Secondary schools and hobby groups teach sensing and motor control with small robots on the classroom floor. They need a ready-built robot that drives ahead by itself and turns away from an obstacle before touching it. Pupils from 14 up handle it under a teacher. They should see how it works, take it apart, and put right what they have worn or burnt out. Schools own AA cells, and a stock of wheels and drive units in the common "TT" size. These must fit.

The maker builds electronics teaching sets and has a small plastics shop. Its press takes parts up to about 80 mm long, and all assembly is by hand. We must be able to supply every gear as a spare.

| Item | Target or limit |
|---|---|
| Volume | 2,000 a year |
| Size | at most 175 x 160 x 75 mm, for the storage tray |
| Mass without cells | at most 250 g |
| Supply | 6 V from AA cells (IEC R6, up to 14.5 x 50.5 mm), changed without tools |
| Power when running | 1.8 W |
| Running time | 2 h on one set of alkaline cells |
| Speed on a flat floor, fresh cells | at least 0.3 m/s |
| Ramp | climbs 1 in 10 |
| Turning | turns round in a lane 250 mm wide |
| Sensing | pale wall at 80 mm or more, left and right told apart, range adjustable |
| Handling | a hand leaning with 20 N on the frame ahead of the wheels |
| TT interface | shaft 5.4 mm over 3.7 mm flats, 37 mm tip to tip; unit 18.8 mm wide; two 3 mm holes 17.5 mm apart, 20.5 mm from the shaft |
| Repair | control chips changed without soldering; gears reached with hand tools |
| Factory cost | at most 16 euros, with tooling spread over three years |
| Surroundings | dry, indoors, daylight and lamps |

**Design reasoning**

**What the wheels must deliver**

I size the drive for the full 250 g plus 92 g of cells, a weight of 3.36 N. I assume that 27 % of it rests on sliding supports with friction 0.3, and that the wheels roll at 0.03.

- Flat floor: 0.27 + 0.07 = 0.34 N. On a 33 mm wheel radius that is 5.6 mN m a wheel.
- Ramp: 0.33 N more, so 11 mN m a wheel.

**Turning in 250 mm**

| Layout | Result |
|---|---|
| Steered front, 45 degrees of lock, 93 mm wheelbase | needs a lane of about 350 mm |
| Two driven wheels and a castor | turns on the spot, but the castor is another bearing and swings at each reversal |
| Two driven wheels and two fixed skids | turns on the spot, no moving parts in front |

I take the skids. The farthest point from the axle's middle is 113 mm away, so a turn sweeps 227 mm.

**Where the cells go**

Under the plate there is 18.8 mm to the floor, and a 15.3 mm holder would leave 3.5 mm. Behind the gearboxes, the robot would grow to about 180 mm. Over the gearboxes the holder tops out at 61 mm, below the 66 mm wheels. It stands on three posts, 1.5 mm clear of the gearboxes so that leads can pass.

The centre of mass then lies an estimated 18 mm ahead of the axle, and I allow for 25 mm. The skids, 93 mm ahead, then carry 25/93 = 27 % of the weight.

**Seeing a wall before touching it**

A bumper switch works only by touching. An ultrasonic pair for each side costs more than two infrared LEDs. I use an LED at each front corner, aimed 30 degrees outward, and one 38 kHz receiver between them. The controller pulses the LEDs in turn, so the echo tells the side. The 38 kHz signal separates it from daylight. A trimmer for each LED sets its range.

**Motor, bridge and ratio**

Pupils must be able to swap chips, so both stand in sockets. That points to the L293D bridge. It leaves only 3.5 V for a 12 ohm motor: 0.29 A and 1.2 mN m at stall, within its 0.6 A rating. Low-loss bridges are mostly surface-mounted.

| Reduction | Flat floor | Verdict |
|---|---|---|
| 16:1, 70 % efficient | 0.72 m/s, 13 mN m at stall | the ramp's 11 mN m nearly stalls it |
| 48:1 spur and crown gears, 70 % efficient | 0.36 m/s, 40 mN m at stall | chosen |
| 48:1 worm, about 35 % efficient | 0.30 m/s | no margin |

At 48:1 the wheel has 1.2 x 48 x 0.7 = 40 mN m at stall and 120 rpm free. The ramp's 11 mN m is below the 15 mN m that I rate it for.

**A gear train that we can supply and pupils can open**

A bought gearmotor would save tools, but we could not promise its single gears as spares. We therefore make the TT-size unit and buy its 130-size motor. One design serves both sides, turned over, which halves the tooling.

The motor lies lengthwise. Its 8-tooth pinion drives a 24-tooth crown gear, and the train then folds between two axes 11.25 mm apart: 12:32, 15:30 and 11:33, module 0.5. The last mesh carries at most 1.2 x 48 / 8.25 = 7 N, ignoring losses. On a 1.8 mm face with a form factor of 0.3 that is 26 MPa at stall, against a yield of roughly 65 MPa for acetal.

The output shaft is a stepped steel core with a moulded acetal end pressed on each side. The outer end is one piece with the output gear, so drive torque does not pass through the core's press fits.

**A leaning hand**

- Plate: 20 N at the cross slot gives 20 x 43.8 x 49.2 / 93 = 463 N mm. If one 15 x 3 mm side strip takes it all, the stress is 463 / 22.5 = 21 MPa. Acrylic breaks at roughly 65 MPa. The slot's round ends raise the stress by a notch factor that I must still work out.
- Shaft: with the hand at the plate's edge, one wheel takes at most 20 x 93 / 112 + 1.2 = 18 N. At the hub's mouth, 18 x 17.4 = 313 N mm on a section modulus of 10.2 mm³ gives 31 MPa in acetal; the flats' sharp step there needs a radius and a notch sum.
- Steel core: at most 18 x 21.7 = 390 N mm on 3 mm diameter, 147 MPa; drawn bar yields above 350 MPa.

**Pieces, at 2,000 robots a year**

The 153 mm plate is too long for our press. Laser cutting also needs no tool, which serves the cost aim. The small repeated pieces justify moulds.

| Piece | Material | Process and what it asks |
|---|---|---|
| Chassis plate, 4 motor tabs | 3 mm acrylic | laser-cut; all features flat |
| Skids | PA6 | moulded, hollow, thin walls |
| Rims, gearbox halves, cell holder | ABS | moulded; 0.6 degree draft on deep walls |
| Tyres | natural rubber | pressed; the mould's seam runs round the middle of the tread |
| Gears, shaft ends | acetal | moulded; each gear's spur teeth in one mould half |
| Motor straps | PP | moulded; a slide for each eye |
| Output cores | free-cutting steel | turned from both ends |
| Contact springs | spring steel, nickel-plated | coiled from 0.6 mm wire |
| Board | FR4, copper on one side | etched and drilled; two wire links do the crossings |

Motors, chips, sockets, switch, pins, screws, inserts and eyelets are bought.

**Leads**

Each motor has two leads to its own 2-way plug. The holder's supply ends in a 3-way plug, with the slide switch in the red lead. The sockets sit under the board's rear edge, so the board comes off without soldering. The switch knob points down through the plate and stays 15.8 mm above the floor.

**Order of assembly and repair**

1. Stack the gears on pin and core, close the housing with two screws, then fit the motor and its strap.
2. Put skids, standoff and tabs in the plate. Bolt each drive unit between its tabs.
3. Fit the switch, the holder and the board, and plug in the leads.
4. Push on the wheels last, because they cover the motor screws.

To reach the gears, unscrew the cell holder and lay it aside, pull the wheel, unplug and unbolt the unit and lift it out, unhook the motor strap and undo two screws. Changing the motor pinion or a gear on the output shaft also means pulling a press fit apart.

**Check against the brief**

| Target | Verdict |
|---|---|
| Volume | not shown: at 8 a working day, the hours of hand assembly must be worked out |
| Size | met: 155 x 142 x 66 mm |
| Mass | met: 210 g, estimated |
| AA supply, no tools | met: open holder for four cells, bays 14.7 x 54 mm, springs included |
| 1.8 W | not shown: (2 x 0.12 + 0.06) A x 6 V is an estimate with no margin; the running current must be measured |
| 2 h | to be tested; needs 0.6 Ah before the bridge's supply limit |
| 0.3 m/s | met by calculation: 0.36 m/s |
| Ramp | met by calculation: 11 of 15 mN m |
| 250 mm lane | met: 227 mm |
| Sensing | sides and adjustment met; range to be tested, about 100 mm expected; 80 mm leaves 0.22 s to stop at 0.36 m/s, untested |
| 20 N | not shown: 21 MPa in the plate, 31 MPa in the shaft end, both before notch factors |
| TT interface | met: shaft as given, body 18.8 mm wide with a 1.6 mm pip on the inner face, clear of the tabs; 3.2 mm holes at the stated places. A school's own unit also needs a 2-way plug, and its stall current checked against 0.6 A |
| Repair | met for chips and gears: sockets, screwed housings; missed for the skids, which wear but are glued in and need a removable fixing |
| Cost | not costed, which must be done before moulds are ordered; the laser-cut plate, shared drive unit and single-sided board serve it |
| Surroundings | dry indoor use met; sensing in strong light to be tested |

**What I accept, and what must still change**

- The bridge's logic needs 4.5 V, about 1.22 V a cell after losses. Rechargeable cells may fall short of that early. The buyer must say whether schools use them; if so, the bridge must change.
- Turns are timed, without encoders, so their angle drifts as the cells run down.
- Nothing senses a stall. The bridge's thermal shutdown and a 0.5 A resettable fuse, not yet a part in the model, must cope. With both wheels jammed, the open bridge chip turns 2 x 0.29 A x 2.5 V = 1.45 W into heat, and can burn a finger before either acts. Before release, the robot must be made to switch both motors off when a stall lasts. This need is missed, and the model still lacks the cut-off. One fixed limit on the bridge's current would not do: on fresh cells the ramp takes about 2 x 0.16 = 0.32 A, and with the bridge's supply down to 4.5 V two jammed motors take only 2 x 2.0 V / 12 ohm = 0.33 A. Still to be worked out are how the controller senses a stall of either motor at any cell voltage, the delay that lets a normal start pass, and the parts and tracks for it on the single-sided board.
- With all bearing play taken up, I estimate the gears' contact ratio at barely above 1. Noise and wear need testing.
- A hard start may lift the nose, so the controller must start the motors gently. The tail edge meets the floor at about 25 degrees, and the robot falls forward again.
- The skids drag, and the wiring is open to fingers.

design.py (build123d, millimetres) builds the pieces and their assembly, and ends with product, the parts list, where each made piece names the folder of its shop programs. Its other words: bodies: what moves as one, the first standing still; joins: how the copies of a body hold; joints: a tree, each at 0 in the pose drawn; flexible: thin and springy; stops: copies that meet at the end of a range; couples: gears, screws, belts and cables; rolls: how it runs on the floor; cables: drawn only; order: each copy with the way it comes from, and how far; show: about six seconds of the product at work; set: formed after fitting; along: threaded on before the wire is fixed; yearly: how many are made in a year; spec: the ratings, loads, sizes and flows of such a product; drives: what moves each axis; tools: tool points with their payload. Part 1 of 2:

FILE: design.py
"""Two-wheeled obstacle-avoiding robot. The axle lies on x = 0, the nose points to -x, the left side is -y."""

import functools
import math

from build123d import *


DRAFT = 0.6  # degrees, on deep moulded walls; gear teeth and seats that grip have none
SLOPE = math.tan(math.radians(DRAFT))
BOTH = (1, -1)
BASE = (Align.CENTER, Align.CENTER, Align.MIN)

# Wheel: z along the axle and outward, from the middle of the tread
TYRE_R, TYRE_HALF_W, TYRE_WALL = 33.0, 12.4, 2.0
CROWN_HALF_W, CROWN_DROP, SIDEWALL_R = 7.5, 0.55, 27.4
TREAD_BLOCKS, TREAD_DEPTH, TREAD_LENGTH, TREAD_SLANT = 24, 0.8, 5.6, 3.2
CHEVRON_ROW, SHOULDER_ROW, SHOULDER_FOOT_R = (1.2, 6.6), (8.0, 14.0), 28.6
SEAM_W, SEAM_H = 0.5, 0.25
RIM_R, RIM_HALF_W, RIM_BORE_R, RIM_LIP_R = 26.3, 13.2, 24.7, 23.0
RIM_STEP, RIM_STEP_DEPTH = 0.4, 3.0
BAND_R, BAND_HALF_W = 27.1, 9.9  # raised band between the tyre's beads
BEAD_SQUEEZE = 0.55  # the beads are stretched by 2 %
SPOKES, SPOKE_T, SPOKE_ROOT_W, SPOKE_TIP_W, STAR_R = 5, 1.8, 11.0, 6.0, 11.5
STAR_Z, SPOKE_TIP_Z, DISH_R, DISH_Z = 15.0, 12.0, 8.2, 12.0
RIB_T, RIB_Z = 1.2, 8.0  # rib behind each spoke
HUB_R, HUB_MOUTH_Z, HUB_CAP_Z, SOCKET_DEPTH = 5.25, -17.4, 14.8, 6.4
SOCKET_PLAY, SOCKET_LEAD_IN, CRUSH, CRUSH_RIB_R = 0.05, 0.4, 0.08, 0.4  # the flats drive, and six ribs in the socket crush on the shaft
WHEEL_Y = 56.0

# Gearbox, to the TT standard: x along it from the output axis, y across, z outward from the split
BOX_HALF_H, BOX_HALF_W, BOX_FRONT, BOX_CORNER_R, BOX_WALL = 11.2, 9.4, -25.8, 4.0, 1.2
CRADLE_END, CRADLE_R, CRADLE_FLAT, CRADLE_PLAY = -37.4, 11.15, 8.8, 0.05
MOUNT_X, MOUNT_Y, M3_HOLE = -20.5, 8.75, 3.2
EAR_L, EAR_W, EAR_T, EAR_HOLE = 5.0, 5.0, 1.3, 2.6
LUG_X, LUG_L, LUG_W, LUG_H = -29.0, 3.0, 4.4, 1.8
PIP_D, PIP_H = 4.0, 1.6
PEGS, PEG_D, PEG_H, PEG_HOLE = ((8.5, 8.5), (-23.8, 9.1)), 1.6, 2.0, 1.7
CASE_SCREW_X, CASE_SCREW_Y, CASE_SCREW_Z = -22.9, 4.9, 7.4
CASE_SCREW_D, CASE_SCREW_L, CASE_SCREW_HOLE, CASE_SCREW_PILOT, CASE_SCREW_SINK = 1.9, 13, 2.1, 1.5, 4.0
SHAFT_D, SHAFT_FLATS, SHAFT_TIP, FLATS_FROM = 5.4, 3.7, 18.5, 12.5
JOURNAL_D, JOURNAL_HOLE, JOURNAL_END, THRUST_Z = 7.0, 7.2, 9.7, 7.1
GEARBOX_Y = 26.1

# Gear train: (teeth, profile shift, addendum, dedendum), 8:24, 12:32, 15:30 and 11:33, which is 48 to 1
# The spur teeth are long, so that they stay in mesh with all the play of their bearings
MODULE, PRESSURE_ANGLE, BACKLASH = 0.5, 20, 0.04
MOTOR_PINION, CROWN_TEETH = (8, 0.4, 0.9, 1.2), 24
CROWN_PINION, FIRST_WHEEL = (12, 0.4, 1.0, 1.7), (32, 0.15, 1.3, 1.4)
FIRST_PINION, SECOND_WHEEL = (15, 0.3, 1.1, 1.6), (30, -0.3, 1.35, 1.35)
SECOND_PINION, OUTPUT_WHEEL = (11, 0.55, 0.9, 1.8), (33, 0, 1.35, 1.35)
PIN_X = -MODULE * (FIRST_PINION[0] + SECOND_WHEEL[0]) / 2
PIN_D, PIN_L, PIN_FROM, PIN_SEAT, GEAR_HUB_D = 2.0, 18, -9.6, 2.04, 4.4
GEAR_PLAY, LEAD_IN, END_PLAY, SHAFT_PLAY = 0.2, 0.25, 0.1, 0.2  # on a gear's bore, and at each end of the pin's gears and of the output shaft
# The output core is stepped: both shaft ends are pressed up to its shoulders, and the first compound gear spins between them
CORE_D, CORE_Z, CORE_END_D, CORE_END_L, CORE_FILLET, CORE_CHAMFER = 4.0, (-0.9, 5.1), 3.0, 6.2, 0.2, 0.3
CORE_PRESS, CORE_BORE_L, TIP_HOLE, SLEEVE_D = 0.04, CORE_END_L + 0.2, 1.5, 6.0
CROWN_FOOT, CROWN_BACK, CROWN_ROOT, CROWN_TIP = -5.4, -4.0, -2.8, -1.75
CROWN_RING = ((5.9, 1.1, 0.44), (7.0, 1.6, 0.28))  # radius, tooth width at the root and at the tip
FIRST_GEAR_Z, SECOND_GEAR_Z = (-0.75, 1.6, 4.95), (3.1, 4.5, THRUST_Z - END_PLAY)  # wheel from, wheel to, pinion to
COLLAR_D, COLLAR_T, PINION_L, PINION_BORE, PINION_TIP_X = 9.0, 1.2, 4.5, 1.98, -16.0
KNURL_TEETH, KNURL_D, KNURL_ROOT_D, KNURL_L = 12, 2.07, 1.93, 3.9  # rolled into the motor's shaft

# 130 motor: z along the shaft, from the front face; its flats face x
MOTOR_D, MOTOR_FLATS, MOTOR_L, CAN_L, CAN_WALL = 20.4, 15.4, 25.1, 20.3, 0.5
NOSE_D, NOSE_L, TAIL_D, TAIL_L, MOTOR_SHAFT_D = 6.15, 1.6, 9.0, 2.0, 2.0
CLIP_W, CLIP_REACH, CAP_WALL, CAP_EDGE_R = 3.6, 2.2, 1.3, 2.0
BUSH_D, BUSH_L, MAGNET_R, MAGNET_W, MAGNET_Z = 5.0, 1.6, 6.8, 10.6, (-15.5, -3.0)
ARMATURE_R, SHOE_T, POLE_W, STACK_Z, COIL_T = 6.4, 0.9, 1.6, (-13.5, -5.0), 1.5
COMMUTATOR_D, COMMUTATOR_Z, BRUSH_Z, BRUSH_T, BRUSH_W = 3.6, (-23.4, -17.5), -22.0, 0.2, 1.8
TAG_Y, TAG_OUT = 6.9, 9.6
STRAP_W, STRAP_T, STRAP_TIP = 12.0, 1.0, -1.0

# Chassis
SHEET, SHEET_M3_HOLE, SHEET_M2_HOLE = 3.0, 3.4, 2.4
AXLE_Z = TYRE_R
DECK_Z = AXLE_Z - BOX_HALF_H
PLATE_HALF_W, NOSE_X, TAIL_X, TAIL_FROM, TAIL_CORNER_R = 37.0, -105.0, 48.0, 36.0, 20.0
PLATE_EAR_R, PLATE_EAR_Y = 12.5, 40.0
SKID_X, SKID_Y, SKID_HOLE, SKID_PLAY = -93.0, 41.5, 13.0, 0.2
CABLE_SLOT_X, CABLE_SLOT_W, CABLE_SLOT_L = -43.8, 3.6, 44.0
TAB_W, TAB_H, TAB_HEAD_W, TAB_HEAD_H, TAB_PLAY = 10.0, 23.4, 20.0, 4.0, 0.4
NUT_WINDOW_W, NUT_WINDOW_L = 14.0, 9.5  # room for the lower nut and its spanner
SKID_WALL, SKID_FLANGE_D, SKID_CUP_DEPTH, SKID_CONE_DEPTH, SKID_NOSE_R = 0.9, 15.5, 6.8, 10.0, 2.0
SWITCH_X, SWITCH_HOLES, SWITCH_TRAVEL = 22.0, 15.0, 3.0  # on the plate, under the holder; its knob points down, inside the wheels' circle
SWITCH_BODY, SWITCH_FLANGE, SWITCH_KNOB, SWITCH_KNOB_H, SWITCH_THREAD_L = (5.8, 10.8, 5.7), (5.8, 19.5, 0.5), 3.0, 6.0, 2.0

# Holder for four AA cells (IEC R6: 14.5 x 50.5), from the middle of its underside
BAY_PITCH, DIVIDER_T, HOLDER_W, HOLDER_H, HOLDER_WALL, END_WALL = 15.6, 0.9, 58.0, 15.3, 1.2, 1.5
BAY_R = (BAY_PITCH - DIVIDER_T) / 2
BAYS = [(k - 1.5) * BAY_PITCH for k in range(4)]
CONTACTS = [(x, side, side == (-1) ** k) for k, x in enumerate(BAYS) for side in BOTH]  # x, side, whether it has a spring
HOLDER_HALF_L = BAYS[-1] + BAY_R + HOLDER_WALL
CELL_Z = HOLDER_WALL + BAY_R
HOLDER_CORNER_R, LIP_Y, LIP_ANGLE, DIVIDER_H, DIVIDER_KNEE = 3.5, (8.5, 25.0), 28, 8.0, 16.3  # the lips leave a mouth of 13.8, which a cell snaps through
SHUT_OFF, RING_D, RING_H = 0.9, 8.2, 0.4
RAMP_W, RAMP_FOOT, RAMP_LAND = 5.0, 2.9, 0.5  # leads a cell's button from the wall's top onto the plus eyelet; its foot is measured from the cell's axis
WALL_RIB_X, WALL_RIB_W, WALL_RIB_H = 5.2, 1.0, 0.6
FLOOR_HOLES, FLOOR_HOLE_D = (12.5, 28.3), 1.5
EJECTOR_Y, EJECTOR_D, FLOOR_MARK_D, MARK_DEPTH = 21.0, 4.0, 7.5, 0.15
WINDOW_W, WINDOW_Z, WINDOW_DEPTH = 3.2, (3.5, 11.5), 4.5
WINDOWS = ((0, -1), (-BAY_PITCH, 1), (BAY_PITCH, 1))  # x and side: ways through the dividers for the links and the red lead
HOLDER_GAP = 1.5  # over the gearboxes, for two leads
HOLDER_X, HOLDER_Z = -5.5, AXLE_Z + BOX_HALF_H + HOLDER_GAP
POSTS, POST_D, POST_H = ((-17.6, 0), (BAY_PITCH, -11.5), (BAY_PITCH, 11.5)), 7.4, HOLDER_Z - DECK_Z  # screwed to the plate, between the gearboxes
INSERT_D, INSERT_L = 4.0, 6
STOP_X, STOP_Y, STOP_L, STOP_W, STOP_H = -3.5, 20.6, 30.0, 1.0, 1.2  # ribs that meet the gearboxes if a corner is pressed hard

# Contacts. Two springs link to the next bay by their own tails; the other two, and two tags, take the leads
PLUS_EYELET, SPRING_EYELET, EYELET_HEAD_T, EYELET_PLAY = (3.0, 5.2), (2.5, 4.0), 0.4, 0.1  # shank and head
LINK_SPRINGS, LEAD_SPRINGS = ((0, 1), (1, -1)), ((2, 1), (3, -1))  # bay and side
SPRING_WIRE, SPRING_RUN, SPRING_CLIMB, SPRING_PITCH, HOOK_WRAP, STUB_OUT = 0.6, 2.0, 0.8, 2.4, 240, 1.0
EYE_R, HOOK_R = ((eyelet[0] + SPRING_WIRE + EYELET_PLAY) / 2 for eyelet in (SPRING_EYELET, PLUS_EYELET))
# Radius and pitch of each half turn; the cone stays wide enough for the eyelet's head and the anvil
SPRING_TURNS = [(EYE_R + SPRING_RUN - 0.15 * k, pitch) for k, pitch in enumerate((*[SPRING_PITCH] * 5, 1.4, 0.8))]
LINK_SLANT = math.degrees(math.asin((EYE_R + HOOK_R) / BAY_PITCH))
LINK_TAIL, STUB_TAIL = BAY_PITCH * math.cos(math.radians(LINK_SLANT)), CELL_Z + STUB_OUT
STUB_SLOT = (5.0, 1.4)  # in the floor
TAG_W, TAG_L, TAG_HOLE_AT, TAG_HOLE = 2.4, 6.2, 5.0, 1.2

# Board: places are given in the robot's x and y
BOARD_X, BOARD_L, BOARD_W, BOARD_T, SPACER_H = -78.6, 50.0, 63.0, 1.6, 5.0
BOARD_Z = DECK_Z + SPACER_H
BOARD_TOP = BOARD_Z + BOARD_T
BOARD_SCREW, STANDOFF_FLATS, STANDOFF_STUD, STANDOFF_DEPTH = (-57.8, 27.3), 5.5, 8, 4.2
BOARD_SPACERS, SPACER_D, SPACER_DEPTH = ((-57.4, -27.9), (-100.0, -27.9), (-100.0, 27.9)), 4.35, 4.0  # soldered under the other corners, and screwed from below
TRIMMER_X, TRIMMER_Y, TRIMMER_D, TRIMMER_H, TRIMMER_LIFT, TRIMMER_ROTOR_D = -96.3, 16.3, 10.3, 3.6, 1.0, 3.4
TRIMMER_LEGS, TRIMMER_HOLE = ((2.5, 6.0), (0, -4.0), (-2.5, 6.0)), 1.3  # Piher PT-10 pattern
EMITTER_X, EMITTER_Y, EMITTER_OUT, EMITTER_UP = -95.0, 27.4, 30, 15
SIDE_HOLE_X, SIDE_HOLE_D = -91.6, 3.0  # behind each emitter
EMITTER_REACH, EMITTER_H, SLEEVE_L, SLEEVE_T, LEAD_PITCH, LEAD_HOLE = 2.6, 5.0, 10.6, 0.4, 2.54, 0.9
DIP_PITCH, DIP_ROWS, DIP_W, DIP_T, SOCKET_W, SOCKET_H, DIP_LIFT, LEG_T = 2.54, 7.62, 6.4, 3.3, 10.1, 3.2, 3.6, 0.25
LEG_W, LEG_IN, CONTACT_GRIP, DIMPLE_IN = 0.5, 2.6, 0.02, 2.6
CONTROLLER, DRIVER = (-70.8, 8.0, 18), (-69.53, -19.0, 16)  # x, y, pins
RECEIVER_X, RECEIVER_BODY, RECEIVER_LENS_R, RECEIVER_PINS = -96.3, (4.0, 10.0, 12.5), 2.8, (3.81, 1.27, -3.81)
BULK_CAN, FILTER_CAN = (-71.8, 27.0, 8.0, 11.5, 3.5, 180), (-88.2, 12.8, 5.0, 11.0, 2.0, 90)  # x, y, diameter, height, lead pitch, turn
VENTED_FROM_D = 8.0  # cans of this size have a scored cross
LINK_L, LINK_WIRE, LINK_BEND_R, LINKS = 11.43, 0.6, 0.8, ((-70.0, -4.4), (-83.6, -8.9))
LEAD_OUT = 1.2  # clipped leads stand this far under the board
# JST ZH side-entry sockets under the rear edge: y and ways, for the left motor, the right motor and the cells
PLUGS, PLUG_MOUTH_X, PLUG_PITCH, PLUG_PIN_D = ((-10.6, 2), (-2.2, 2), (16.6, 3)), -56.0, 1.5, 0.5
HEADER_L, HEADER_H, HEADER_SIDE, PLUG_IN, PLUG_OUT, PLUG_H, PLUG_SIDE = 6.0, 3.7, 2.25, 3.5, 1.5, 2.3, 1.4  # the sides are measured from the outer pins
LEAD_D = 1.1


def polar(r, degrees):
    return (r * math.cos(math.radians(degrees)), r * math.sin(math.radians(degrees)))


def section(*points):
    """A half section (radius, height), to be revolved about z."""
    with BuildSketch(Plane.XZ) as sketch:
        with BuildLine():
            Polyline(*points, close=True)
        make_face()
    return sketch.sketch


def double_d(plane, d, flats):
    """A circle with two flats that face the plane's x."""
    with BuildSketch(plane) as sketch:
        Circle(d / 2)
        Rectangle(flats, d + 1, mode=Mode.INTERSECT)
    return sketch.sketch


def teeth(gear, z, turned=0.0):
    """Involute spur teeth at height z; one tooth points along +x, or is turned by that share of a pitch."""
    count, shift, addendum, dedendum = gear
    alpha, pitch_r = math.radians(PRESSURE_ANGLE), MODULE * count / 2
    base_r, tip_r, root_r = pitch_r * math.cos(alpha), pitch_r + MODULE * (addendum + shift), pitch_r - MODULE * (dedendum - shift)
    thickness = MODULE * (math.pi / 2 + 2 * shift * math.tan(alpha)) - BACKLASH
    start_r = max(base_r, root_r)

    def flank(r, side, middle):
        roll = math.acos(min(1, base_r / r))
        return polar(r, middle + side * math.degrees(thickness / 2 / pitch_r + math.tan(alpha) - alpha - math.tan(roll) + roll))

    with BuildSketch(Plane.XY.offset(z)) as sketch:
        with BuildLine():
            for k in range(count):
                middle = (k + turned) * 360 / count
                for side in BOTH:
                    ThreePointArc(*(flank(r, side, middle) for r in (start_r, (start_r + tip_r) / 2, tip_r)))
                    if root_r < start_r:
                        Line(flank(root_r, side, middle), flank(start_r, side, middle))
                Line(flank(tip_r, -1, middle), flank(tip_r, 1, middle))
                Line(flank(root_r, 1, middle), flank(root_r, -1, middle + 360 / count))
        make_face()
    return sketch.sketch


def gear_bore(d, foot):
    """A half section of a bore through a gear, with a lead-in at its foot."""
    return section((0, foot), (d / 2 + LEAD_IN, foot), (d / 2, foot + LEAD_IN), (d / 2, THRUST_Z), (0, THRUST_Z))


# ---------------------------------------------------------------- chassis


def plate_outline():
    with BuildSketch() as sketch:
        with BuildLine():
            Polyline((TAIL_FROM, PLATE_HALF_W), (NOSE_X, PLATE_HALF_W), (NOSE_X, -PLATE_HALF_W), (TAIL_FROM, -PLATE_HALF_W))
            ThreePointArc((TAIL_FROM, -PLATE_HALF_W), (TAIL_X, 0), (TAIL_FROM, PLATE_HALF_W))
        make_face()
        fillet(sketch.vertices().group_by(Axis.X)[-1], TAIL_CORNER_R)
        with Locations((NOSE_X + PLATE_EAR_R, 0)):
            SlotCenterToCenter(2 * PLATE_EAR_Y, 2 * PLATE_EAR_R, rotation=90)
        fillet([v for v in sketch.vertices() if abs(v.X - NOSE_X - 2 * PLATE_EAR_R) < 0.1 and abs(v.Y) < PLATE_EAR_Y - 1], 1.0)
    return sketch.sketch


def make_chassis_plate():
    inner_tab = GEARBOX_Y - BOX_HALF_W - SHEET / 2
    with BuildPart() as plate:
        with BuildSketch():
            add(plate_outline())
            for side in BOTH:
                # A notch for the outer tab, a slot for the inner one
                with Locations(*[(MOUNT_X, side * y) for y in (inner_tab, 2 * GEARBOX_Y - inner_tab)]):
                    Rectangle(TAB_W + TAB_PLAY, SHEET + TAB_PLAY, mode=Mode.SUBTRACT)
                with Locations((MOUNT_X, side * (inner_tab - (NUT_WINDOW_L + SHEET) / 2))):
                    RectangleRounded(NUT_WINDOW_W, NUT_WINDOW_L, 1.0, mode=Mode.SUBTRACT)
                with Locations((SKID_X, side * SKID_Y)):
                    Circle(SKID_HOLE / 2, mode=Mode.SUBTRACT)
            with Locations((CABLE_SLOT_X, 0)):
                SlotOverall(CABLE_SLOT_L, CABLE_SLOT_W, rotation=90, mode=Mode.SUBTRACT)
            with Locations(BOARD_SCREW):
                Circle(SHEET_M3_HOLE / 2, mode=Mode.SUBTRACT)
            with Locations(*BOARD_SPACERS):
                Circle(SHEET_M2_HOLE / 2, mode=Mode.SUBTRACT)
            with Locations((HOLDER_X, 0)), Locations(*POSTS):
                Circle(SHEET_M3_HOLE / 2, mode=Mode.SUBTRACT)
            # The switch's knob, and the two screws of its flange
            with Locations((SWITCH_X, 0)):
                RectangleRounded(SWITCH_KNOB + 1, SWITCH_KNOB + SWITCH_TRAVEL + 1, 0.5, mode=Mode.SUBTRACT)
                with GridLocations(1, SWITCH_HOLES, 1, 2):
                    Circle(SHEET_M2_HOLE / 2, mode=Mode.SUBTRACT)
        extrude(amount=SHEET)
    return plate.part


def make_motor_tab():
    """y = 0 is the plate's top; the head lies under the plate."""
    with BuildPart() as tab:
        with BuildSketch() as outline:
            with Locations((0, -SHEET)):
                Rectangle(TAB_W, TAB_H + SHEET, align=(Align.CENTER, Align.MIN))
                fillet(outline.vertices().group_by(Axis.Y)[-1], 2.0)
                RectangleRounded(TAB_HEAD_W, TAB_HEAD_H, 1.0, align=(Align.CENTER, Align.MAX))
            with Locations(*[(0, BOX_HALF_H + side * MOUNT_Y) for side in BOTH]):
                Circle(SHEET_M3_HOLE / 2, mode=Mode.SUBTRACT)
        extrude(amount=SHEET)
    return tab.part


def make_skid():
    """A hollow cup with a round nose; z = 0 is the plate's top."""
    r = (SKID_HOLE - SKID_PLAY) / 2
    tip_r = SKID_NOSE_R - 0.2
    centre = -DECK_Z + tip_r + SKID_WALL
    with BuildPart() as skid:
        with BuildSketch(Plane.XZ):
            with BuildLine():
                Polyline((tip_r, centre), (SKID_NOSE_R, -SKID_CONE_DEPTH), (r - 1.6, -SKID_CUP_DEPTH), (r - 1.0, -SKID_CUP_DEPTH), (r - SKID_WALL, -0.5), (r - 0.5, 0), (r - 0.25, 0), (r - 0.03, -0.3),
                         (r, -SHEET), (SKID_FLANGE_D / 2, -SHEET), (SKID_FLANGE_D / 2 - 0.05, -SHEET - 1.0), (r, -SHEET - 1.0), (r - 0.1, -SKID_CUP_DEPTH - 0.7),
                         (SKID_NOSE_R + SKID_WALL + 0.1, -SKID_CONE_DEPTH - 0.7), (tip_r + SKID_WALL, centre))
                RadiusArc((tip_r + SKID_WALL, centre), (0, -DECK_Z), tip_r + SKID_WALL)
                Line((0, -DECK_Z), (0, centre - tip_r))
                RadiusArc((0, centre - tip_r), (tip_r, centre), -tip_r)
            make_face()
        revolve(axis=Axis.Z)
    return skid.part


# ---------------------------------------------------------------- wheels


def make_rim():
    half, lean = RIM_HALF_W, 2 * RIM_HALF_W * SLOPE
    with BuildPart() as rim:
        # Barrel, with the band that keeps the tyre's beads apart
        seat = [(RIM_R - 0.35, half), (RIM_R - 0.04, half - 0.3), (RIM_R, BAND_HALF_W + 0.2), (BAND_R - BAND_HALF_W * SLOPE, BAND_HALF_W - 0.6)]
        step = [(RIM_BORE_R + RIM_STEP, -half), (RIM_BORE_R + RIM_STEP - 0.05, RIM_STEP_DEPTH - half), (RIM_BORE_R, RIM_STEP_DEPTH - half)]
        revolve(section(*seat, (BAND_R, 0), *[(r, -z) for r, z in seat[::-1]], *step, (RIM_BORE_R - lean, SPOKE_TIP_Z - 1), (RIM_BORE_R - 0.2, half)), Axis.Z)
        # Domed face with a dish round the hub
        revolve(section((HUB_R - 1, DISH_Z), (DISH_R, DISH_Z), (DISH_R + 0.5, STAR_Z), (DISH_R + 2.2, STAR_Z), (RIM_BORE_R + 0.5, SPOKE_TIP_Z), (RIM_BORE_R + 0.5, SPOKE_TIP_Z - SPOKE_T),
                        (DISH_R + 2.2, STAR_Z - SPOKE_T), (DISH_R + 1.7, DISH_Z - SPOKE_T), (HUB_R - 1, DISH_Z - SPOKE_T)), Axis.Z)
        # Five windows leave the spokes
        with BuildSketch(Plane.XY.offset(DISH_Z - SPOKE_T)) as windows:
            Circle(RIM_LIP_R)
            with PolarLocations(0, SPOKES):
                Polygon((DISH_R + 1, -SPOKE_ROOT_W / 2), (RIM_LIP_R + 0.5, -SPOKE_TIP_W / 2), (RIM_LIP_R + 0.5, SPOKE_TIP_W / 2), (DISH_R + 1, SPOKE_ROOT_W / 2), align=None, mode=Mode.SUBTRACT)
            Circle(STAR_R, mode=Mode.SUBTRACT)
            fillet(windows.vertices(), 1.2)
        extrude(amount=STAR_Z, mode=Mode.SUBTRACT)
        # Ribs behind the spokes
        with BuildSketch(Plane.YZ.offset(HUB_R - 1)) as rib:
            Polygon((-RIB_T / 2 + 0.1, RIB_Z), (RIB_T / 2 - 0.1, RIB_Z), (RIB_T / 2, STAR_Z), (-RIB_T / 2, STAR_Z), align=None)
        blade = extrude(amount=RIM_BORE_R - HUB_R + 1.2, mode=Mode.PRIVATE)
        behind = revolve(section((0, 0), (RIM_R, 0), (RIM_R, SPOKE_TIP_Z - 1), (DISH_R + 1.4, STAR_Z - 1), (DISH_R + 0.9, DISH_Z - 1), (0, DISH_Z - 1)), Axis.Z, mode=Mode.PRIVATE)
        with PolarLocations(0, SPOKES):
            add(blade & behind)
        # Hub: its socket takes a TT shaft, and is cored on up to the cap
        root_r = HUB_R + (DISH_Z - HUB_MOUTH_Z) * SLOPE
        revolve(section((0, HUB_MOUTH_Z), (HUB_R - 0.3, HUB_MOUTH_Z), (HUB_R, HUB_MOUTH_Z + 0.3), (root_r, DISH_Z - 1), (HUB_R - 0.2, HUB_CAP_Z - 0.5), (HUB_R - 0.8, HUB_CAP_Z), (0, HUB_CAP_Z)), Axis.Z)
        with BuildSketch(Plane.XY.offset(HUB_MOUTH_Z)):
            add(double_d(Plane.XY, SHAFT_D + SOCKET_PLAY, SHAFT_FLATS + SOCKET_PLAY))
            with GridLocations(SHAFT_FLATS - CRUSH + 2 * CRUSH_RIB_R, SHAFT_FLATS / 2, 2, 2):
                Circle(CRUSH_RIB_R, mode=Mode.SUBTRACT)
            with GridLocations(1, SHAFT_D - CRUSH + 2 * CRUSH_RIB_R, 1, 2):
                Circle(CRUSH_RIB_R, mode=Mode.SUBTRACT)
        extrude(amount=SOCKET_DEPTH, mode=Mode.SUBTRACT)
        extrude(double_d(Plane.XY.offset(HUB_MOUTH_Z), SHAFT_D + 2 * SOCKET_LEAD_IN, SHAFT_FLATS + 2 * SOCKET_LEAD_IN), SOCKET_LEAD_IN + CRUSH, taper=45, mode=Mode.SUBTRACT)
        extrude(double_d(Plane.XY.offset(HUB_MOUTH_Z + SOCKET_DEPTH), SHAFT_D - 0.3, SHAFT_FLATS - 0.3), HUB_CAP_Z - SPOKE_T - HUB_MOUTH_Z - SOCKET_DEPTH, taper=DRAFT, mode=Mode.SUBTRACT)
    return rim.part


def tyre_section(out):
    """The tyre's solid section down to the rim, grown by out from the floor of the tread."""
    top, side = TYRE_R - TREAD_DEPTH + out, TYRE_HALF_W + out
    with BuildSketch(Plane.XZ) as sketch:
        with BuildLine():
            crown = ThreePointArc((top - CROWN_DROP, -CROWN_HALF_W), (top, 0), (top - CROWN_DROP, CROWN_HALF_W))
            for way, end in ((1, 1), (-1, 0)):
                TangentArc(crown @ end, (SIDEWALL_R, way * side), tangent=(crown % end) * way)
            Polyline((SIDEWALL_R, side), (RIM_R - BEAD_SQUEEZE, side), (RIM_R - BEAD_SQUEEZE, -side), (SIDEWALL_R, -side))
        make_face()
    return sketch.sketch


def make_tyre():
    half, slant = TREAD_LENGTH / 2, TREAD_SLANT / 2
    with BuildPart() as tyre:
        # Two rows of slanted blocks form chevrons; square blocks run over the shoulders
        with BuildSketch(*[Plane.YZ.rotated((0, 0, k * 360 / TREAD_BLOCKS)).offset(SHOULDER_FOOT_R) for k in range(TREAD_BLOCKS)]):
            for side in BOTH:
                near, far = (side * z for z in CHEVRON_ROW)
                Polygon(*[(slant - half, near), (slant + half, near), (half - slant, far), (-half - slant, far)][::side], align=None)
                with Locations((-slant, side * sum(SHOULDER_ROW) / 2)):
                    Rectangle(TREAD_LENGTH, SHOULDER_ROW[1] - SHOULDER_ROW[0])
        extrude(amount=TYRE_R - SHOULDER_FOOT_R + 1)
        revolve(tyre_section(TREAD_DEPTH), Axis.Z, mode=Mode.INTERSECT)
        # Both ends of the shoulder blocks lean back
        for side in BOTH:
            for corners in (((TYRE_R - 2.6, SHOULDER_ROW[0] - 0.6), (TYRE_R, SHOULDER_ROW[0] - 0.6), (TYRE_R, SHOULDER_ROW[0] + 0.8)),
                            ((SHOULDER_FOOT_R - 1.5, TYRE_HALF_W - 2.0), (SHOULDER_FOOT_R + 1.5, TYRE_HALF_W + 1.0), (SHOULDER_FOOT_R - 1.5, TYRE_HALF_W + 1.0))):
                revolve(section(*[(r, side * z) for r, z in corners]), Axis.Z, mode=Mode.SUBTRACT)
        # The seam round the middle
        groove = TYRE_R - TREAD_DEPTH
        revolve(section((groove - SEAM_H, -SEAM_W), (groove + SEAM_H, -SEAM_W / 4), (groove + SEAM_H, SEAM_W / 4), (groove - SEAM_H, SEAM_W)), Axis.Z)
        # The carcass, hollow inside
        revolve(tyre_section(0), Axis.Z)
        revolve(tyre_section(-TYRE_WALL), Axis.Z, mode=Mode.SUBTRACT)
    return tyre.part


# ---------------------------------------------------------------- gearbox


def box_outline(inset=0.0):
    with BuildSketch() as sketch:
        with Locations((BOX_FRONT + inset, 0)):
            Rectangle(BOX_HALF_H - BOX_FRONT - 2 * inset, 2 * (BOX_HALF_H - inset), align=(Align.MIN, Align.CENTER))
        fillet(sketch.vertices().group_by(Axis.X)[-1], BOX_CORNER_R - inset)
    return sketch.sketch


def gear_room():
    """The pocket for the gears, round the bosses of pegs and screws."""
    wall = BOX_HALF_H - BOX_WALL
    screw_x, screw_y, mount_x, mount_y, peg = CASE_SCREW_X + 2.1, CASE_SCREW_Y - 2.0, MOUNT_X + 2.6, MOUNT_Y - 2.6, PEGS[0][0] - 1.8
    corners = [(BOX_FRONT + BOX_WALL, screw_y, 0.3), (screw_x, screw_y, 1.8), (screw_x, mount_y, 0.3), (mount_x, mount_y, 2.3), (mount_x, wall, 0.5), (peg, wall, 0.5), (peg, peg, 1.8), (wall, peg, 0.5)]
    corners += [(x, -y, r) for x, y, r in corners[::-1]]
    with BuildSketch() as sketch:
        Polygon(*[c[:2] for c in corners[::-1]], align=None)
        for x, y, r in corners:
            fillet(sketch.vertices().sort_by_distance((x, y, 0))[0], r)
    return sketch.sketch


def cradle_section(r, flat):
    """Across the motor's cradle, at the gearbox's front."""
    return double_d(Plane((BOX_FRONT, 0, 0), x_dir=(0, 0, 1), z_dir=(-1, 0, 0)), 2 * r, 2 * flat)


@functools.cache
def gearbox_half():
    """What both halves share. They are split at z = 0."""
    floor = BOX_HALF_W - BOX_WALL
    with BuildPart() as half:
        extrude(box_outline(), BOX_HALF_W, taper=DRAFT)
        fillet(half.faces().sort_by(Axis.Z)[-1].edges(), 0.5)
        room = extrude(gear_room(), floor, dir=(0, 0, 1), mode=Mode.PRIVATE).solid()
        add(room.draft(room.faces().filter_by(Axis.Z, reverse=True), Plane.XY, DRAFT), mode=Mode.SUBTRACT)
        # Cradle for the motor, and the bore for its nose
        extrude(cradle_section(CRADLE_R, CRADLE_FLAT).translate((0.4, 0, 0)), BOX_FRONT - CRADLE_END + 0.4)
        bed = extrude(cradle_section(MOTOR_D / 2 + CRADLE_PLAY, MOTOR_FLATS / 2 + CRADLE_PLAY).translate((0.3, 0, 0)), 1 + BOX_FRONT - CRADLE_END, mode=Mode.PRIVATE)
        add(bed.split(Plane((BOX_FRONT, 0, MOTOR_FLATS / 2), z_dir=(-1, 0, -SLOPE))), mode=Mode.SUBTRACT)
        with Locations(Plane.YZ.offset(BOX_FRONT)):
            Cylinder(NOSE_D / 2 + CRADLE_PLAY, NOSE_L + 0.2, align=BASE, mode=Mode.SUBTRACT)
        split(bisect_by=Plane.XY)
        # Ramped lug for the strap
        with BuildSketch(Plane.XZ):
            Polygon((LUG_X - LUG_L, CRADLE_FLAT), (LUG_X, CRADLE_FLAT), (LUG_X, CRADLE_FLAT + LUG_H), (LUG_X - 0.8, CRADLE_FLAT + LUG_H), align=None)
        extrude(amount=LUG_W / 2, both=True)
        # Ear at the closed end
        with BuildSketch() as ear:
            with Locations((BOX_HALF_H - 0.5, 0)):
                Rectangle(EAR_L + 0.5, EAR_W, align=(Align.MIN, Align.CENTER))
            fillet(ear.vertices().group_by(Axis.X)[-1], 0.8)
            with Locations((BOX_HALF_H + EAR_L / 2, 0)):
                Circle(EAR_HOLE / 2, mode=Mode.SUBTRACT)
        extrude(amount=EAR_T)
        # Plain bearing of the output shaft, and the two mounting holes
        with Locations((0, 0, THRUST_Z)):
            Cone(COLLAR_D / 2, COLLAR_D / 2 + 0.2, floor - THRUST_Z, align=BASE)
        Cylinder(JOURNAL_HOLE / 2, BOX_HALF_W, align=BASE, mode=Mode.SUBTRACT)
        with Locations(*[(MOUNT_X, side * MOUNT_Y) for side in BOTH]):
            Cone(M3_HOLE / 2 + BOX_HALF_W * SLOPE, M3_HOLE / 2, BOX_HALF_W, align=BASE, mode=Mode.SUBTRACT)
    return half.part


def make_gearbox_case():
    """The half that faces the robot's middle: it takes the screws' heads and has the pegs."""
    seat = -CROWN_FOOT + END_PLAY
    with BuildPart() as case:
        add(gearbox_half())
        with Locations((PIN_X, 0, seat)):
            Cone(GEAR_HUB_D / 2, GEAR_HUB_D / 2 + 0.1, BOX_HALF_W - BOX_WALL - seat, align=BASE)
        with Locations((PIN_X, 0, BOX_HALF_W)):
            Cone(PIP_D / 2, PIP_D / 2 - 0.1, PIP_H, align=BASE)
        with Locations((PIN_X, 0)):
            Cylinder(PIN_SEAT / 2, -PIN_FROM, align=BASE, mode=Mode.SUBTRACT)
        with Locations((PIN_X, 0, seat)):
            Cone(PIN_SEAT / 2 + 0.3, PIN_SEAT / 2, 0.3, align=BASE, mode=Mode.SUBTRACT)
        with Locations(*[(x, side * y) for x, y in PEGS for side in BOTH]):
            add(revolve(section((0, 0), (PEG_D / 2, 0), (PEG_D / 2, 0.3 - PEG_H), (PEG_D / 2 - 0.3, -PEG_H), (0, -PEG_H)), Axis.Z, mode=Mode.PRIVATE))
        # A pad under the screws' counterbores
        with Locations((CASE_SCREW_X + 0.6, 0, CASE_SCREW_Z - BOX_WALL)):
            Box(CASE_SCREW_SINK + 0.8, 2 * CASE_SCREW_Y + CASE_SCREW_SINK, BOX_HALF_W - CASE_SCREW_Z + 0.2, align=BASE)
        with Locations(*[(CASE_SCREW_X, side * CASE_SCREW_Y) for side in BOTH]):
            Cone(CASE_SCREW_HOLE / 2 + CASE_SCREW_Z * SLOPE, CASE_SCREW_HOLE / 2, CASE_SCREW_Z, align=BASE, mode=Mode.SUBTRACT)
            with Locations((0, 0, CASE_SCREW_Z)):
                Cylinder(CASE_SCREW_SINK / 2, BOX_HALF_W, align=BASE, mode=Mode.SUBTRACT)
    return case.part


def make_gearbox_cover():
    """The half that faces the wheel."""
    floor = BOX_HALF_W - BOX_WALL
    with BuildPart() as cover:
        add(gearbox_half())
        with Locations((PIN_X, 0, THRUST_Z)):
            Cone(GEAR_HUB_D / 2, GEAR_HUB_D / 2 + 0.1, floor - THRUST_Z, align=BASE)
        with Locations((PIN_X, 0)):
            Cylinder(PIN_SEAT / 2, PIN_FROM + PIN_L + 0.15, align=BASE, mode=Mode.SUBTRACT)
        with Locations((PIN_X, 0, THRUST_Z)):
            Cone(PIN_SEAT / 2 + 0.3, PIN_SEAT / 2, 0.3, align=BASE, mode=Mode.SUBTRACT)
        with Locations(*[(x, side * y) for x, y in PEGS for side in BOTH]):
            Cylinder(PEG_HOLE / 2, PEG_H + 0.6, align=BASE, mode=Mode.SUBTRACT)
        with Locations(*[(CASE_SCREW_X, side * CASE_SCREW_Y) for side in BOTH]):
            Cone(CASE_SCREW_PILOT / 2 + 0.04, CASE_SCREW_PILOT / 2 - 0.04, CASE_SCREW_L - CASE_SCREW_Z + 1.5, align=BASE, mode=Mode.SUBTRACT)
    return cover.part


def make_motor_pinion():
    with BuildPart() as pinion:
        extrude(teeth(MOTOR_PINION, 0), PINION_L, dir=(0, 0, 1))
        revolve(gear_bore(PINION_BORE, 0), Axis.Z, mode=Mode.SUBTRACT)
    return pinion.part


def make_crown_gear():
    """First stage: face teeth for the motor's pinion, with a pinion of its own in the dish."""
    with BuildPart() as crown:
        revolve(section((0, CROWN_FOOT), (GEAR_HUB_D / 2, CROWN_FOOT), (GEAR_HUB_D / 2, CROWN_BACK), (CROWN_RING[1][0] + 0.1, CROWN_BACK), (CROWN_RING[1][0] + 0.1, CROWN_ROOT), (0, CROWN_ROOT)), Axis.Z)
        for r, root, tip in CROWN_RING:
            with BuildSketch(Plane.YZ.offset(r)):
                Polygon((-root / 2, CROWN_ROOT), (root / 2, CROWN_ROOT), (tip / 2, CROWN_TIP), (-tip / 2, CROWN_TIP), align=None)
        tooth = loft(ruled=True, mode=Mode.PRIVATE)
        with PolarLocations(0, CROWN_TEETH, start_angle=180 / CROWN_TEETH):
            add(tooth)
        extrude(teeth(CROWN_PINION, CROWN_ROOT), SECOND_GEAR_Z[0] - END_PLAY - CROWN_ROOT, dir=(0, 0, 1))
        revolve(gear_bore(PIN_D + GEAR_PLAY, CROWN_FOOT), Axis.Z, mode=Mode.SUBTRACT)
    return crown.part


def make_first_compound_gear():
    """Spins on the output core."""
    low, middle, top = FIRST_GEAR_Z
    with BuildPart() as gear:
        extrude(teeth(FIRST_WHEEL, low, 0.5), middle - low, dir=(0, 0, 1))
        extrude(teeth(FIRST_PINION, middle), top - middle, dir=(0, 0, 1))
        revolve(gear_bore(CORE_D + GEAR_PLAY, low), Axis.Z, mode=Mode.SUBTRACT)
    return gear.part


def make_second_compound_gear():
    """Spins on the gear pin, above the crown gear."""
    low, middle, top = SECOND_GEAR_Z
    with BuildPart() as gear:
        extrude(teeth(SECOND_WHEEL, low), middle - low, dir=(0, 0, 1))
        extrude(teeth(SECOND_PINION, middle), top - middle, dir=(0, 0, 1))
        revolve(gear_bore(PIN_D + GEAR_PLAY, low), Axis.Z, mode=Mode.SUBTRACT)
    return gear.part


@functools.cache
def shaft_stub():
    """Journal and TT shaft end, 5.4 with flats at 3.7."""
    foot = THRUST_Z - SHAFT_PLAY
    with BuildPart() as stub:
        revolve(section((0, foot), (JOURNAL_D / 2, foot), (JOURNAL_D / 2, JOURNAL_END - 0.3), (JOURNAL_D / 2 - 0.3, JOURNAL_END), (SHAFT_D / 2 + 0.1, JOURNAL_END), (SHAFT_D / 2, FLATS_FROM), (0, FLATS_FROM)), Axis.Z)
        extrude(double_d(Plane.XY.offset(FLATS_FROM), SHAFT_D, SHAFT_FLATS), SHAFT_TIP - FLATS_FROM)
        chamfer(stub.faces().sort_by(Axis.Z)[-1].edges(), 0.4)
    return stub.part


def core_bore(foot):
    """Tight on an end of the steel core and deeper than it, with a lead-in; cored on to the tip."""
    r, floor = (CORE_END_D - CORE_PRESS) / 2, foot + CORE_BORE_L
    return section((0, foot), (r + LEAD_IN, foot), (r, foot + LEAD_IN), (r, floor), (TIP_HOLE / 2, floor), (TIP_HOLE / 2 + (SHAFT_TIP - floor) * SLOPE, SHAFT_TIP), (0, SHAFT_TIP))


def make_output_gear():
    """In one with the shaft end that drives the wheel."""
    low = CORE_Z[1]
    with BuildPart() as gear:
        add(shaft_stub())
        extrude(teeth(OUTPUT_WHEEL, low), THRUST_Z - SHAFT_PLAY - low, dir=(0, 0, 1))
        revolve(core_bore(low), Axis.Z, mode=Mode.SUBTRACT)
    return gear.part


def make_shaft_end():
    """The idle end of the output shaft; the first compound gear runs against its sleeve."""
    foot, collar = -CORE_Z[0], THRUST_Z - SHAFT_PLAY
    with BuildPart() as end:
        add(shaft_stub())
        revolve(section((0, foot), (SLEEVE_D / 2, foot), (SLEEVE_D / 2 + 0.1, collar - COLLAR_T), (COLLAR_D / 2, collar - COLLAR_T), (COLLAR_D / 2, collar), (0, collar)), Axis.Z)
        revolve(core_bore(foot), Axis.Z, mode=Mode.SUBTRACT)
    return end.part


def make_output_core():
    """Alike at both ends; z = 0 is its middle."""
    seat = CORE_Z[1] - CORE_Z[0]
    with BuildPart() as core:
        Cylinder(CORE_END_D / 2, seat + 2 * CORE_END_L)
        chamfer(core.edges().filter_by(GeomType.CIRCLE), CORE_CHAMFER)
        Cylinder(CORE_D / 2, seat)
        fillet([edge for edge in core.edges(Select.NEW).filter_by(GeomType.CIRCLE) if edge.radius < CORE_D / 2], CORE_FILLET)
    return core.part


@functools.cache
def strap_body(out):
    """What the strap encloses, grown by out from its inner face; its edges lean for the mould."""
    foot, heel, eye, lean = -MOTOR_L - out, MOTOR_FLATS / 2 + 0.1 + out, CRADLE_FLAT + 0.02 + out, MOTOR_L * SLOPE
    with BuildPart() as body:
        with BuildSketch(Plane.XZ) as outline:
            leg = [(heel, foot), (eye, CRADLE_END - BOX_FRONT - 0.3), (eye + 0.12, STRAP_TIP)]
            Polygon(*leg, *[(-x, z) for x, z in leg[::-1]], align=None)
            fillet(outline.vertices().group_by(Axis.Y)[0], CAP_EDGE_R + out)
        extrude(amount=STRAP_W, both=True)
        with BuildSketch(Plane.YZ):
            edge = [(STRAP_W / 2 - lean, -MOTOR_L - STRAP_T), (STRAP_W / 2, STRAP_TIP)]
            Polygon(*edge, *[(-y, z) for y, z in edge[::-1]], align=None)
        extrude(amount=MOTOR_D, both=True, mode=Mode.INTERSECT)
    return body.part


def strap_eye():
    with BuildSketch(Plane.YZ) as sketch:
        with Locations((0, LUG_X - BOX_FRONT)):
            RectangleRounded(LUG_W + 1.4, LUG_L + 2.5, 0.5, align=(Align.CENTER, Align.MAX))
    return sketch.sketch


def make_motor_strap():
    """In the motor's frame: a U round the end cap, whose eyes hook on the lugs."""
    with BuildPart() as strap:
        add(strap_body(STRAP_T))
        add(strap_body(0), mode=Mode.SUBTRACT)
        extrude(strap_eye(), MOTOR_D, both=True, mode=Mode.SUBTRACT)
        with Locations((0, 0, -MOTOR_L)):
            Cylinder(TAIL_D / 2 + 0.1, 4 * STRAP_T, mode=Mode.SUBTRACT)
    return strap.part


# ---------------------------------------------------------------- 130 motor (bought)


def make_motor_can():
    with BuildPart() as can:
        extrude(double_d(Plane.XY, MOTOR_D, MOTOR_FLATS), -CAN_L)
        fillet(can.faces().sort_by(Axis.Z)[-1].edges(), 0.8)
        extrude(double_d(Plane.XY.offset(-CAN_WALL), MOTOR_D - 2 * CAN_WALL, MOTOR_FLATS - 2 * CAN_WALL), -CAN_L, mode=Mode.SUBTRACT)
        Cylinder(NOSE_D / 2, NOSE_L, align=BASE)
        with Locations((0, 0, -CAN_WALL)):
            Cylinder(BUSH_D / 2, BUSH_L, align=BASE, mode=Mode.SUBTRACT)
        Hole(MOTOR_SHAFT_D / 2 + 0.4)
        # Notches for the end cap's clips
        with Locations((0, 0, -CAN_L)):
            Box(CLIP_W, MOTOR_D + 1, 2 * CLIP_REACH, mode=Mode.SUBTRACT)
    return can.part


def make_motor_end_cap():
    with BuildPart() as cap:
        extrude(double_d(Plane.XY.offset(-CAN_L), MOTOR_D, MOTOR_FLATS), CAN_L - MOTOR_L)
        fillet(cap.faces().sort_by(Axis.Z)[0].edges(), CAP_EDGE_R)
        with Locations((0, 0, -MOTOR_L - TAIL_L)):
            Cylinder(TAIL_D / 2, TAIL_L, align=BASE)
        extrude(double_d(Plane.XY.offset(-CAN_L), MOTOR_D - 2 * CAP_WALL, MOTOR_FLATS - 2 * CAP_WALL), CAN_L - MOTOR_L + CAP_WALL, mode=Mode.SUBTRACT)
        # A ribbed clip on each round side
        with BuildSketch(Plane.XY.offset(-MOTOR_L + 1.5)):
            for side in BOTH:
                with Locations((0, side * (MOTOR_D / 2 - 0.6))):
                    Rectangle(CLIP_W, 1.2)
                with Locations(*[(way * (CLIP_W / 2 - 0.4), side * MOTOR_D / 2) for way in BOTH]):
                    Rectangle(0.8, 1.2)
        extrude(amount=MOTOR_L - 1.5 - CAN_L + CLIP_REACH)
        with Locations((0, 0, -MOTOR_L - 0.5)):
            Cylinder(BUSH_D / 2, BUSH_L + 0.5, align=BASE, mode=Mode.SUBTRACT)
        Hole(MOTOR_SHAFT_D / 2 + 0.3)
        for turn in (0, 180):
            with Locations(Pos(0, 0, BRUSH_Z) * Rot(turn, 0, 0)):
                add(make_motor_brush(), mode=Mode.SUBTRACT)
    return cap.part


@functools.cache
def make_motor_brush():
    """A leaf that bears on the commutator, in one with its solder tag."""
    r = COMMUTATOR_D / 2
    with BuildPart() as brush:
        with BuildSketch():
            line = [(-1.5, r), (1.5, r), (4.5, TAG_Y), (TAG_OUT, TAG_Y)]
            Polygon(*line, *[(x - BRUSH_T * (0 < k < 3), y + BRUSH_T) for k, (x, y) in enumerate(line[::-1])], align=None)
        extrude(amount=BRUSH_W / 2, both=True)
    return brush.part


def make_motor_magnet():
    with BuildPart() as magnet:
        with BuildSketch(Plane.XY.offset(MAGNET_Z[0])):
            Circle(MOTOR_D / 2 - CAN_WALL)
            Circle(MAGNET_R, mode=Mode.SUBTRACT)
            Rectangle(MAGNET_W, MOTOR_D, align=(Align.CENTER, Align.MIN), mode=Mode.INTERSECT)
        extrude(amount=MAGNET_Z[1] - MAGNET_Z[0])
    return magnet.part


def make_motor_armature():
    """Shaft, knurled for the pinion, and three-pole stack."""
    tail = -MOTOR_L - TAIL_L - 0.2
    with BuildPart() as armature:
        with Locations((0, 0, tail)):
            Cylinder(MOTOR_SHAFT_D / 2, PINION_TIP_X - BOX_FRONT - tail, align=BASE)
        chamfer(armature.edges().filter_by(GeomType.CIRCLE), 0.3)
        knurl = Plane.XY.offset(PINION_TIP_X - BOX_FRONT - (PINION_L + KNURL_L) / 2)
        with Locations(knurl):
            Cylinder(KNURL_D / 2, KNURL_L, align=BASE, mode=Mode.SUBTRACT)
        with BuildSketch(knurl):
            Polygon(*[polar((KNURL_ROOT_D if k % 2 else KNURL_D) / 2, k * 180 / KNURL_TEETH) for k in range(2 * KNURL_TEETH)], align=None)
        extrude(amount=KNURL_L)
        with BuildSketch(Plane.XY.offset(STACK_Z[0])):
            Circle(ARMATURE_R)
            Circle(ARMATURE_R - SHOE_T, mode=Mode.SUBTRACT)
            with PolarLocations(ARMATURE_R, 3, start_angle=60):
                Rectangle(4, POLE_W, mode=Mode.SUBTRACT)
            with PolarLocations(ARMATURE_R / 2 - 0.2, 3):
                Rectangle(ARMATURE_R - 0.4, POLE_W)
            Circle(COMMUTATOR_D / 2)
        extrude(amount=STACK_Z[1] - STACK_Z[0])
        # Spacer against the front bush
        with Locations((0, 0, STACK_Z[1])):
            Cylinder(1.5, -CAN_WALL - END_PLAY - STACK_Z[1], align=BASE)
    return armature.part


def make_motor_coil():
    with BuildPart() as coil:
        with BuildSketch(Plane.YZ.offset(COMMUTATOR_D / 2 + 0.1)):
            with Locations((0, sum(STACK_Z) / 2)):
                RectangleRounded(POLE_W + 2 * COIL_T, STACK_Z[1] - STACK_Z[0] + 2 * COIL_T, COIL_T)
                Rectangle(POLE_W, STACK_Z[1] - STACK_Z[0], mode=Mode.SUBTRACT)
        extrude(amount=3.0)
    return coil.part


def make_motor_commutator():
    with BuildPart() as commutator:
        with BuildSketch(Plane.XY.offset(COMMUTATOR_Z[0])):
            Circle(COMMUTATOR_D / 2)
            Circle(MOTOR_SHAFT_D / 2, mode=Mode.SUBTRACT)
            with PolarLocations(COMMUTATOR_D / 2, 3):
                Rectangle(0.6, 0.3, mode=Mode.SUBTRACT)
        extrude(amount=COMMUTATOR_Z[1] - COMMUTATOR_Z[0])
    return commutator.part


# ---------------------------------------------------------------- cell holder


@functools.cache
def lip_room():
    """The room under a lip."""
    # Open through the floor, and wider toward it, for the blade that forms the lip
    edge, wall = polar(BAY_R, LIP_ANGLE), BAYS[-1] + BAY_R
    with BuildPart() as room:
        with BuildSketch(Plane.XZ):
            with BuildLine():
                tip = (BAYS[-1] + edge[0], CELL_Z + edge[1])
                Polyline(tip, (tip[0] - SHUT_OFF, 0), (wall + CELL_Z * SLOPE, 0), (wall, CELL_Z))
                RadiusArc((wall, CELL_Z), tip, -BAY_R)
            make_face()
        extrude(amount=-HOLDER_W / 2)
        with BuildSketch(Plane.YZ):
            Polygon((LIP_Y[0] - SHUT_OFF, 0), (LIP_Y[1] + SHUT_OFF, 0), (LIP_Y[1], HOLDER_H), (LIP_Y[0], HOLDER_H), align=None)
        extrude(amount=HOLDER_HALF_L, mode=Mode.INTERSECT)
    return room.part


@functools.cache
def ramp_room():
    """The room under a ramp; y = 0 is the end wall's inside, and the bay lies toward -y."""
    # Open through the floor for the blade that forms the ramp's foot
    top, half_w, depth = CELL_Z + RAMP_FOOT, RAMP_W / 2 + 0.4, SPRING_WIRE + EYELET_HEAD_T + 0.4
    with BuildPart() as room:
        for z, wider in ((0, SHUT_OFF), (top, 0)):
            wall = (RAMP_FOOT + top - z) * SLOPE
            with BuildSketch(Plane.XY.offset(z)), Locations((0, wall)):
                Rectangle(2 * (half_w + wider), wall + depth + wider, align=(Align.CENTER, Align.MAX))
        loft(ruled=True)
    return room.part


def end_wall(x, side):
    """The inside of an end wall at a bay, as ramp_room has it."""
    return Pos(x, side * (HOLDER_W / 2 - END_WALL)) * Rot(0, 0, 90 - 90 * side)

def make_cell_holder():
    half_l, inside, lean = HOLDER_HALF_L, HOLDER_W / 2 - END_WALL, CELL_Z * SLOPE
    with BuildPart() as holder:
        with BuildSketch(Plane.XZ) as end:
            edge = [(half_l - lean, 0), (half_l, CELL_Z), (half_l - lean, HOLDER_H)]
            Polygon(*edge, *[(-x, z) for x, z in edge[::-1]], align=None)
            fillet(end.vertices().group_by(Axis.Y)[-1], HOLDER_CORNER_R)
            fillet(end.vertices().group_by(Axis.Y)[0], 0.8)
        extrude(amount=HOLDER_W / 2, both=True)
        # The tray; its side walls end at the cells' middle
        with BuildSketch(Plane.XY.offset(CELL_Z)):
            Rectangle(2 * (half_l - HOLDER_WALL), 2 * inside)
        extrude(amount=HOLDER_WALL - CELL_Z, taper=DRAFT, mode=Mode.SUBTRACT)
        with BuildSketch(Plane.YZ):
            Polygon((-inside, CELL_Z), (inside, CELL_Z), (inside + lean, HOLDER_H), (-inside - lean, HOLDER_H), align=None)
        extrude(amount=half_l, both=True, mode=Mode.SUBTRACT)
        # Four curved lips hold the outer cells down
        with BuildSketch(Plane.XZ.offset(-LIP_Y[0])):
            with Locations((BAYS[-1], CELL_Z)):
                Circle(BAY_R + HOLDER_WALL)
                Circle(BAY_R, mode=Mode.SUBTRACT)
                Polygon((0, 0), (BAY_PITCH, 0), polar(BAY_PITCH, LIP_ANGLE), align=None, mode=Mode.INTERSECT)
        lip = extrude(amount=LIP_Y[0] - LIP_Y[1], mode=Mode.PRIVATE)
        with BuildSketch(Plane.YZ):
            Polygon((LIP_Y[0], CELL_Z), (LIP_Y[1], CELL_Z), (LIP_Y[1] - 0.5, HOLDER_H), (LIP_Y[0] + 1.5, HOLDER_H), align=None)
        lip &= extrude(amount=half_l, mode=Mode.PRIVATE)
        with PolarLocations(0, 2):
            add([lip, lip.mirror(Plane.XZ)])
            add([lip_room(), lip_room().mirror(Plane.XZ)], mode=Mode.SUBTRACT)
        # Three dividers, low in the middle so that a finger gets at the cells
        with BuildSketch(Plane.YZ):
            edge = [(inside + 0.3, 0.5), (inside + 0.3, HOLDER_H - 0.3), (DIVIDER_KNEE, DIVIDER_H)]
            Polygon(*edge, *[(-y, z) for y, z in edge[::-1]], align=None)
        divider = extrude(amount=DIVIDER_T, both=True, mode=Mode.PRIVATE)
        with BuildSketch(Plane.XZ):
            edge = [(DIVIDER_T / 2 + lean, 0), (DIVIDER_T / 2 - lean, HOLDER_H)]
            Polygon(*edge, *[(-x, z) for x, z in edge[::-1]], align=None)
        divider &= extrude(amount=HOLDER_W / 2, both=True, mode=Mode.PRIVATE)
        with GridLocations(BAY_PITCH, 1, 3, 1):
            add(divider)
        # A ramp over each plus contact, flush with its eyelet at the foot, and a rib beside it
        foot, crest = CELL_Z + RAMP_FOOT, -SPRING_WIRE - EYELET_HEAD_T
        with BuildSketch(Plane.YZ):
            Polygon((crest, foot), (END_WALL / 2, foot), (END_WALL / 2, HOLDER_H), (lean, HOLDER_H), (crest + RAMP_LAND * SLOPE, foot + RAMP_LAND), align=None)
        ramp = extrude(amount=RAMP_W / 2, both=True, mode=Mode.PRIVATE)
        with BuildSketch(Plane.XZ):
            edge = [(RAMP_W / 2, foot), (RAMP_W / 2 - lean, HOLDER_H)]
            Polygon(*edge, *[(-x, z) for x, z in edge[::-1]], align=None)
        ramp &= extrude(amount=END_WALL, both=True, mode=Mode.PRIVATE)
        for x, side, spring in CONTACTS:
            if not spring:
                with Locations(end_wall(x, side)):
                    add(ramp)
                    add(ramp_room(), mode=Mode.SUBTRACT)
                with BuildSketch(Plane.XY.offset(HOLDER_WALL)), Locations((x + WALL_RIB_X, side * inside)):
                    Rectangle(WALL_RIB_W + 2 * lean, 2 * (WALL_RIB_H + lean))
                extrude(amount=foot - HOLDER_WALL, taper=DRAFT)
        # A ring round each eyelet outside, and its hole
        for x, side, spring in CONTACTS:
            wall = Plane((x, side * HOLDER_W / 2, CELL_Z), x_dir=(side, 0, 0), z_dir=(0, -side, 0))
            with BuildSketch(wall):
                Circle(RING_D / 2)
                Circle(PLUS_EYELET[1] / 2 + 0.3, mode=Mode.SUBTRACT)
            extrude(amount=-RING_H)
            with Locations(wall):
                Cylinder(eyelet_hole(spring) / 2, END_WALL + 1, align=BASE, mode=Mode.SUBTRACT)
        with Locations(*[(x, side * HOLDER_W / 2, sum(WINDOW_Z) / 2) for x, side in WINDOWS]):
            Box(WINDOW_W, 2 * WINDOW_DEPTH, WINDOW_Z[1] - WINDOW_Z[0], mode=Mode.SUBTRACT)
        # The floor: slots for two springs' tails, four small holes, and the marks of the mould's pins
        with BuildSketch():
            with Locations(*[(BAYS[bay], side * (inside + lean - STUB_SLOT[1] / 2)) for bay, side in LEAD_SPRINGS]):
                Rectangle(*STUB_SLOT)
            with Locations(*[(side * x, 0) for x in FLOOR_HOLES for side in BOTH]):
                Circle(FLOOR_HOLE_D / 2)
        extrude(amount=HOLDER_WALL, mode=Mode.SUBTRACT)
        with BuildSketch(Plane.XY.offset(HOLDER_WALL)):
            with GridLocations(BAY_PITCH, 2 * EJECTOR_Y, len(BAYS), 2):
                Circle(EJECTOR_D / 2)
            with Locations((BAYS[2], 0)):
                Circle(FLOOR_MARK_D / 2)
        extrude(amount=-MARK_DEPTH, mode=Mode.SUBTRACT)
        # Underneath: three hollow posts that take heat-set inserts, and two stop ribs
        bore, taper = INSERT_D / 2 + 0.02, POST_H * SLOPE
        post = revolve(section((bore + 0.3, -POST_H), (POST_D / 2, -POST_H), (POST_D / 2 + taper, 0), (bore - taper, 0), (bore, 0.3 - POST_H)), Axis.Z, mode=Mode.PRIVATE)
        with Locations(*POSTS):
            add(post)
        with BuildSketch(), Locations(*[(STOP_X, side * STOP_Y) for side in BOTH]):
            Rectangle(STOP_L, STOP_W)
        extrude(amount=-STOP_H, taper=DRAFT)
    return holder.part


def eyelet_hole(spring):
    return (SPRING_EYELET if spring else PLUS_EYELET)[0] + EYELET_PLAY


def spring_tail(length, slant):
    """Where a spring's straight tail begins and where it meets the eye."""
    eye = Vector(*polar(EYE_R, 90 - slant), SPRING_WIRE / 2)
    return eye + Vector(polar(length, -slant)), eye


def contact_spring(length, slant, wrap=0):
    """A tail, with a hook if it wraps; an eye that the eyelet clamps; and a cone that climbs over the tail. z = 0 lies on the wall."""
    end, z, way = EYE_R + SPRING_RUN, SPRING_WIRE / 2 + SPRING_CLIMB, 1
    points = [Vector(SPRING_RUN, 0, z + SPRING_CLIMB * a / 90) + Vector(polar(EYE_R, a)) for a in range(-90, 0, 30)]
    for r, pitch in SPRING_TURNS:
        centre = end - way * r
        points += [(centre + way * polar(r, a)[0], way * polar(r, a)[1], z + pitch * a / 360) for a in range(0, 180, 30)]
        end, z, way = centre - way * r, z + pitch / 2, -way
    with BuildPart() as spring:
        with BuildLine() as path:
            tail = Line(*spring_tail(length, slant))
            if wrap:
                JernArc(tail @ 0, -(tail % 0), HOOK_R, wrap)
            eye = JernArc(tail @ 1, tail % 1, EYE_R, 180 + slant)
            run = Line(eye @ 1, points[0])
            cone = Spline(*points, (end, 0, z), tangents=(run % 1, (0, way, 0)), tangent_scalars=(1, 1))
        with BuildSketch(Plane(cone @ 1, z_dir=cone % 1)):
            Circle(SPRING_WIRE / 2)
        sweep(path=path.wire())
    return spring.part


def make_link_spring():
    """Its tail goes through the divider, and hooks under the next bay's plus eyelet."""
    return contact_spring(LINK_TAIL, LINK_SLANT, HOOK_WRAP)
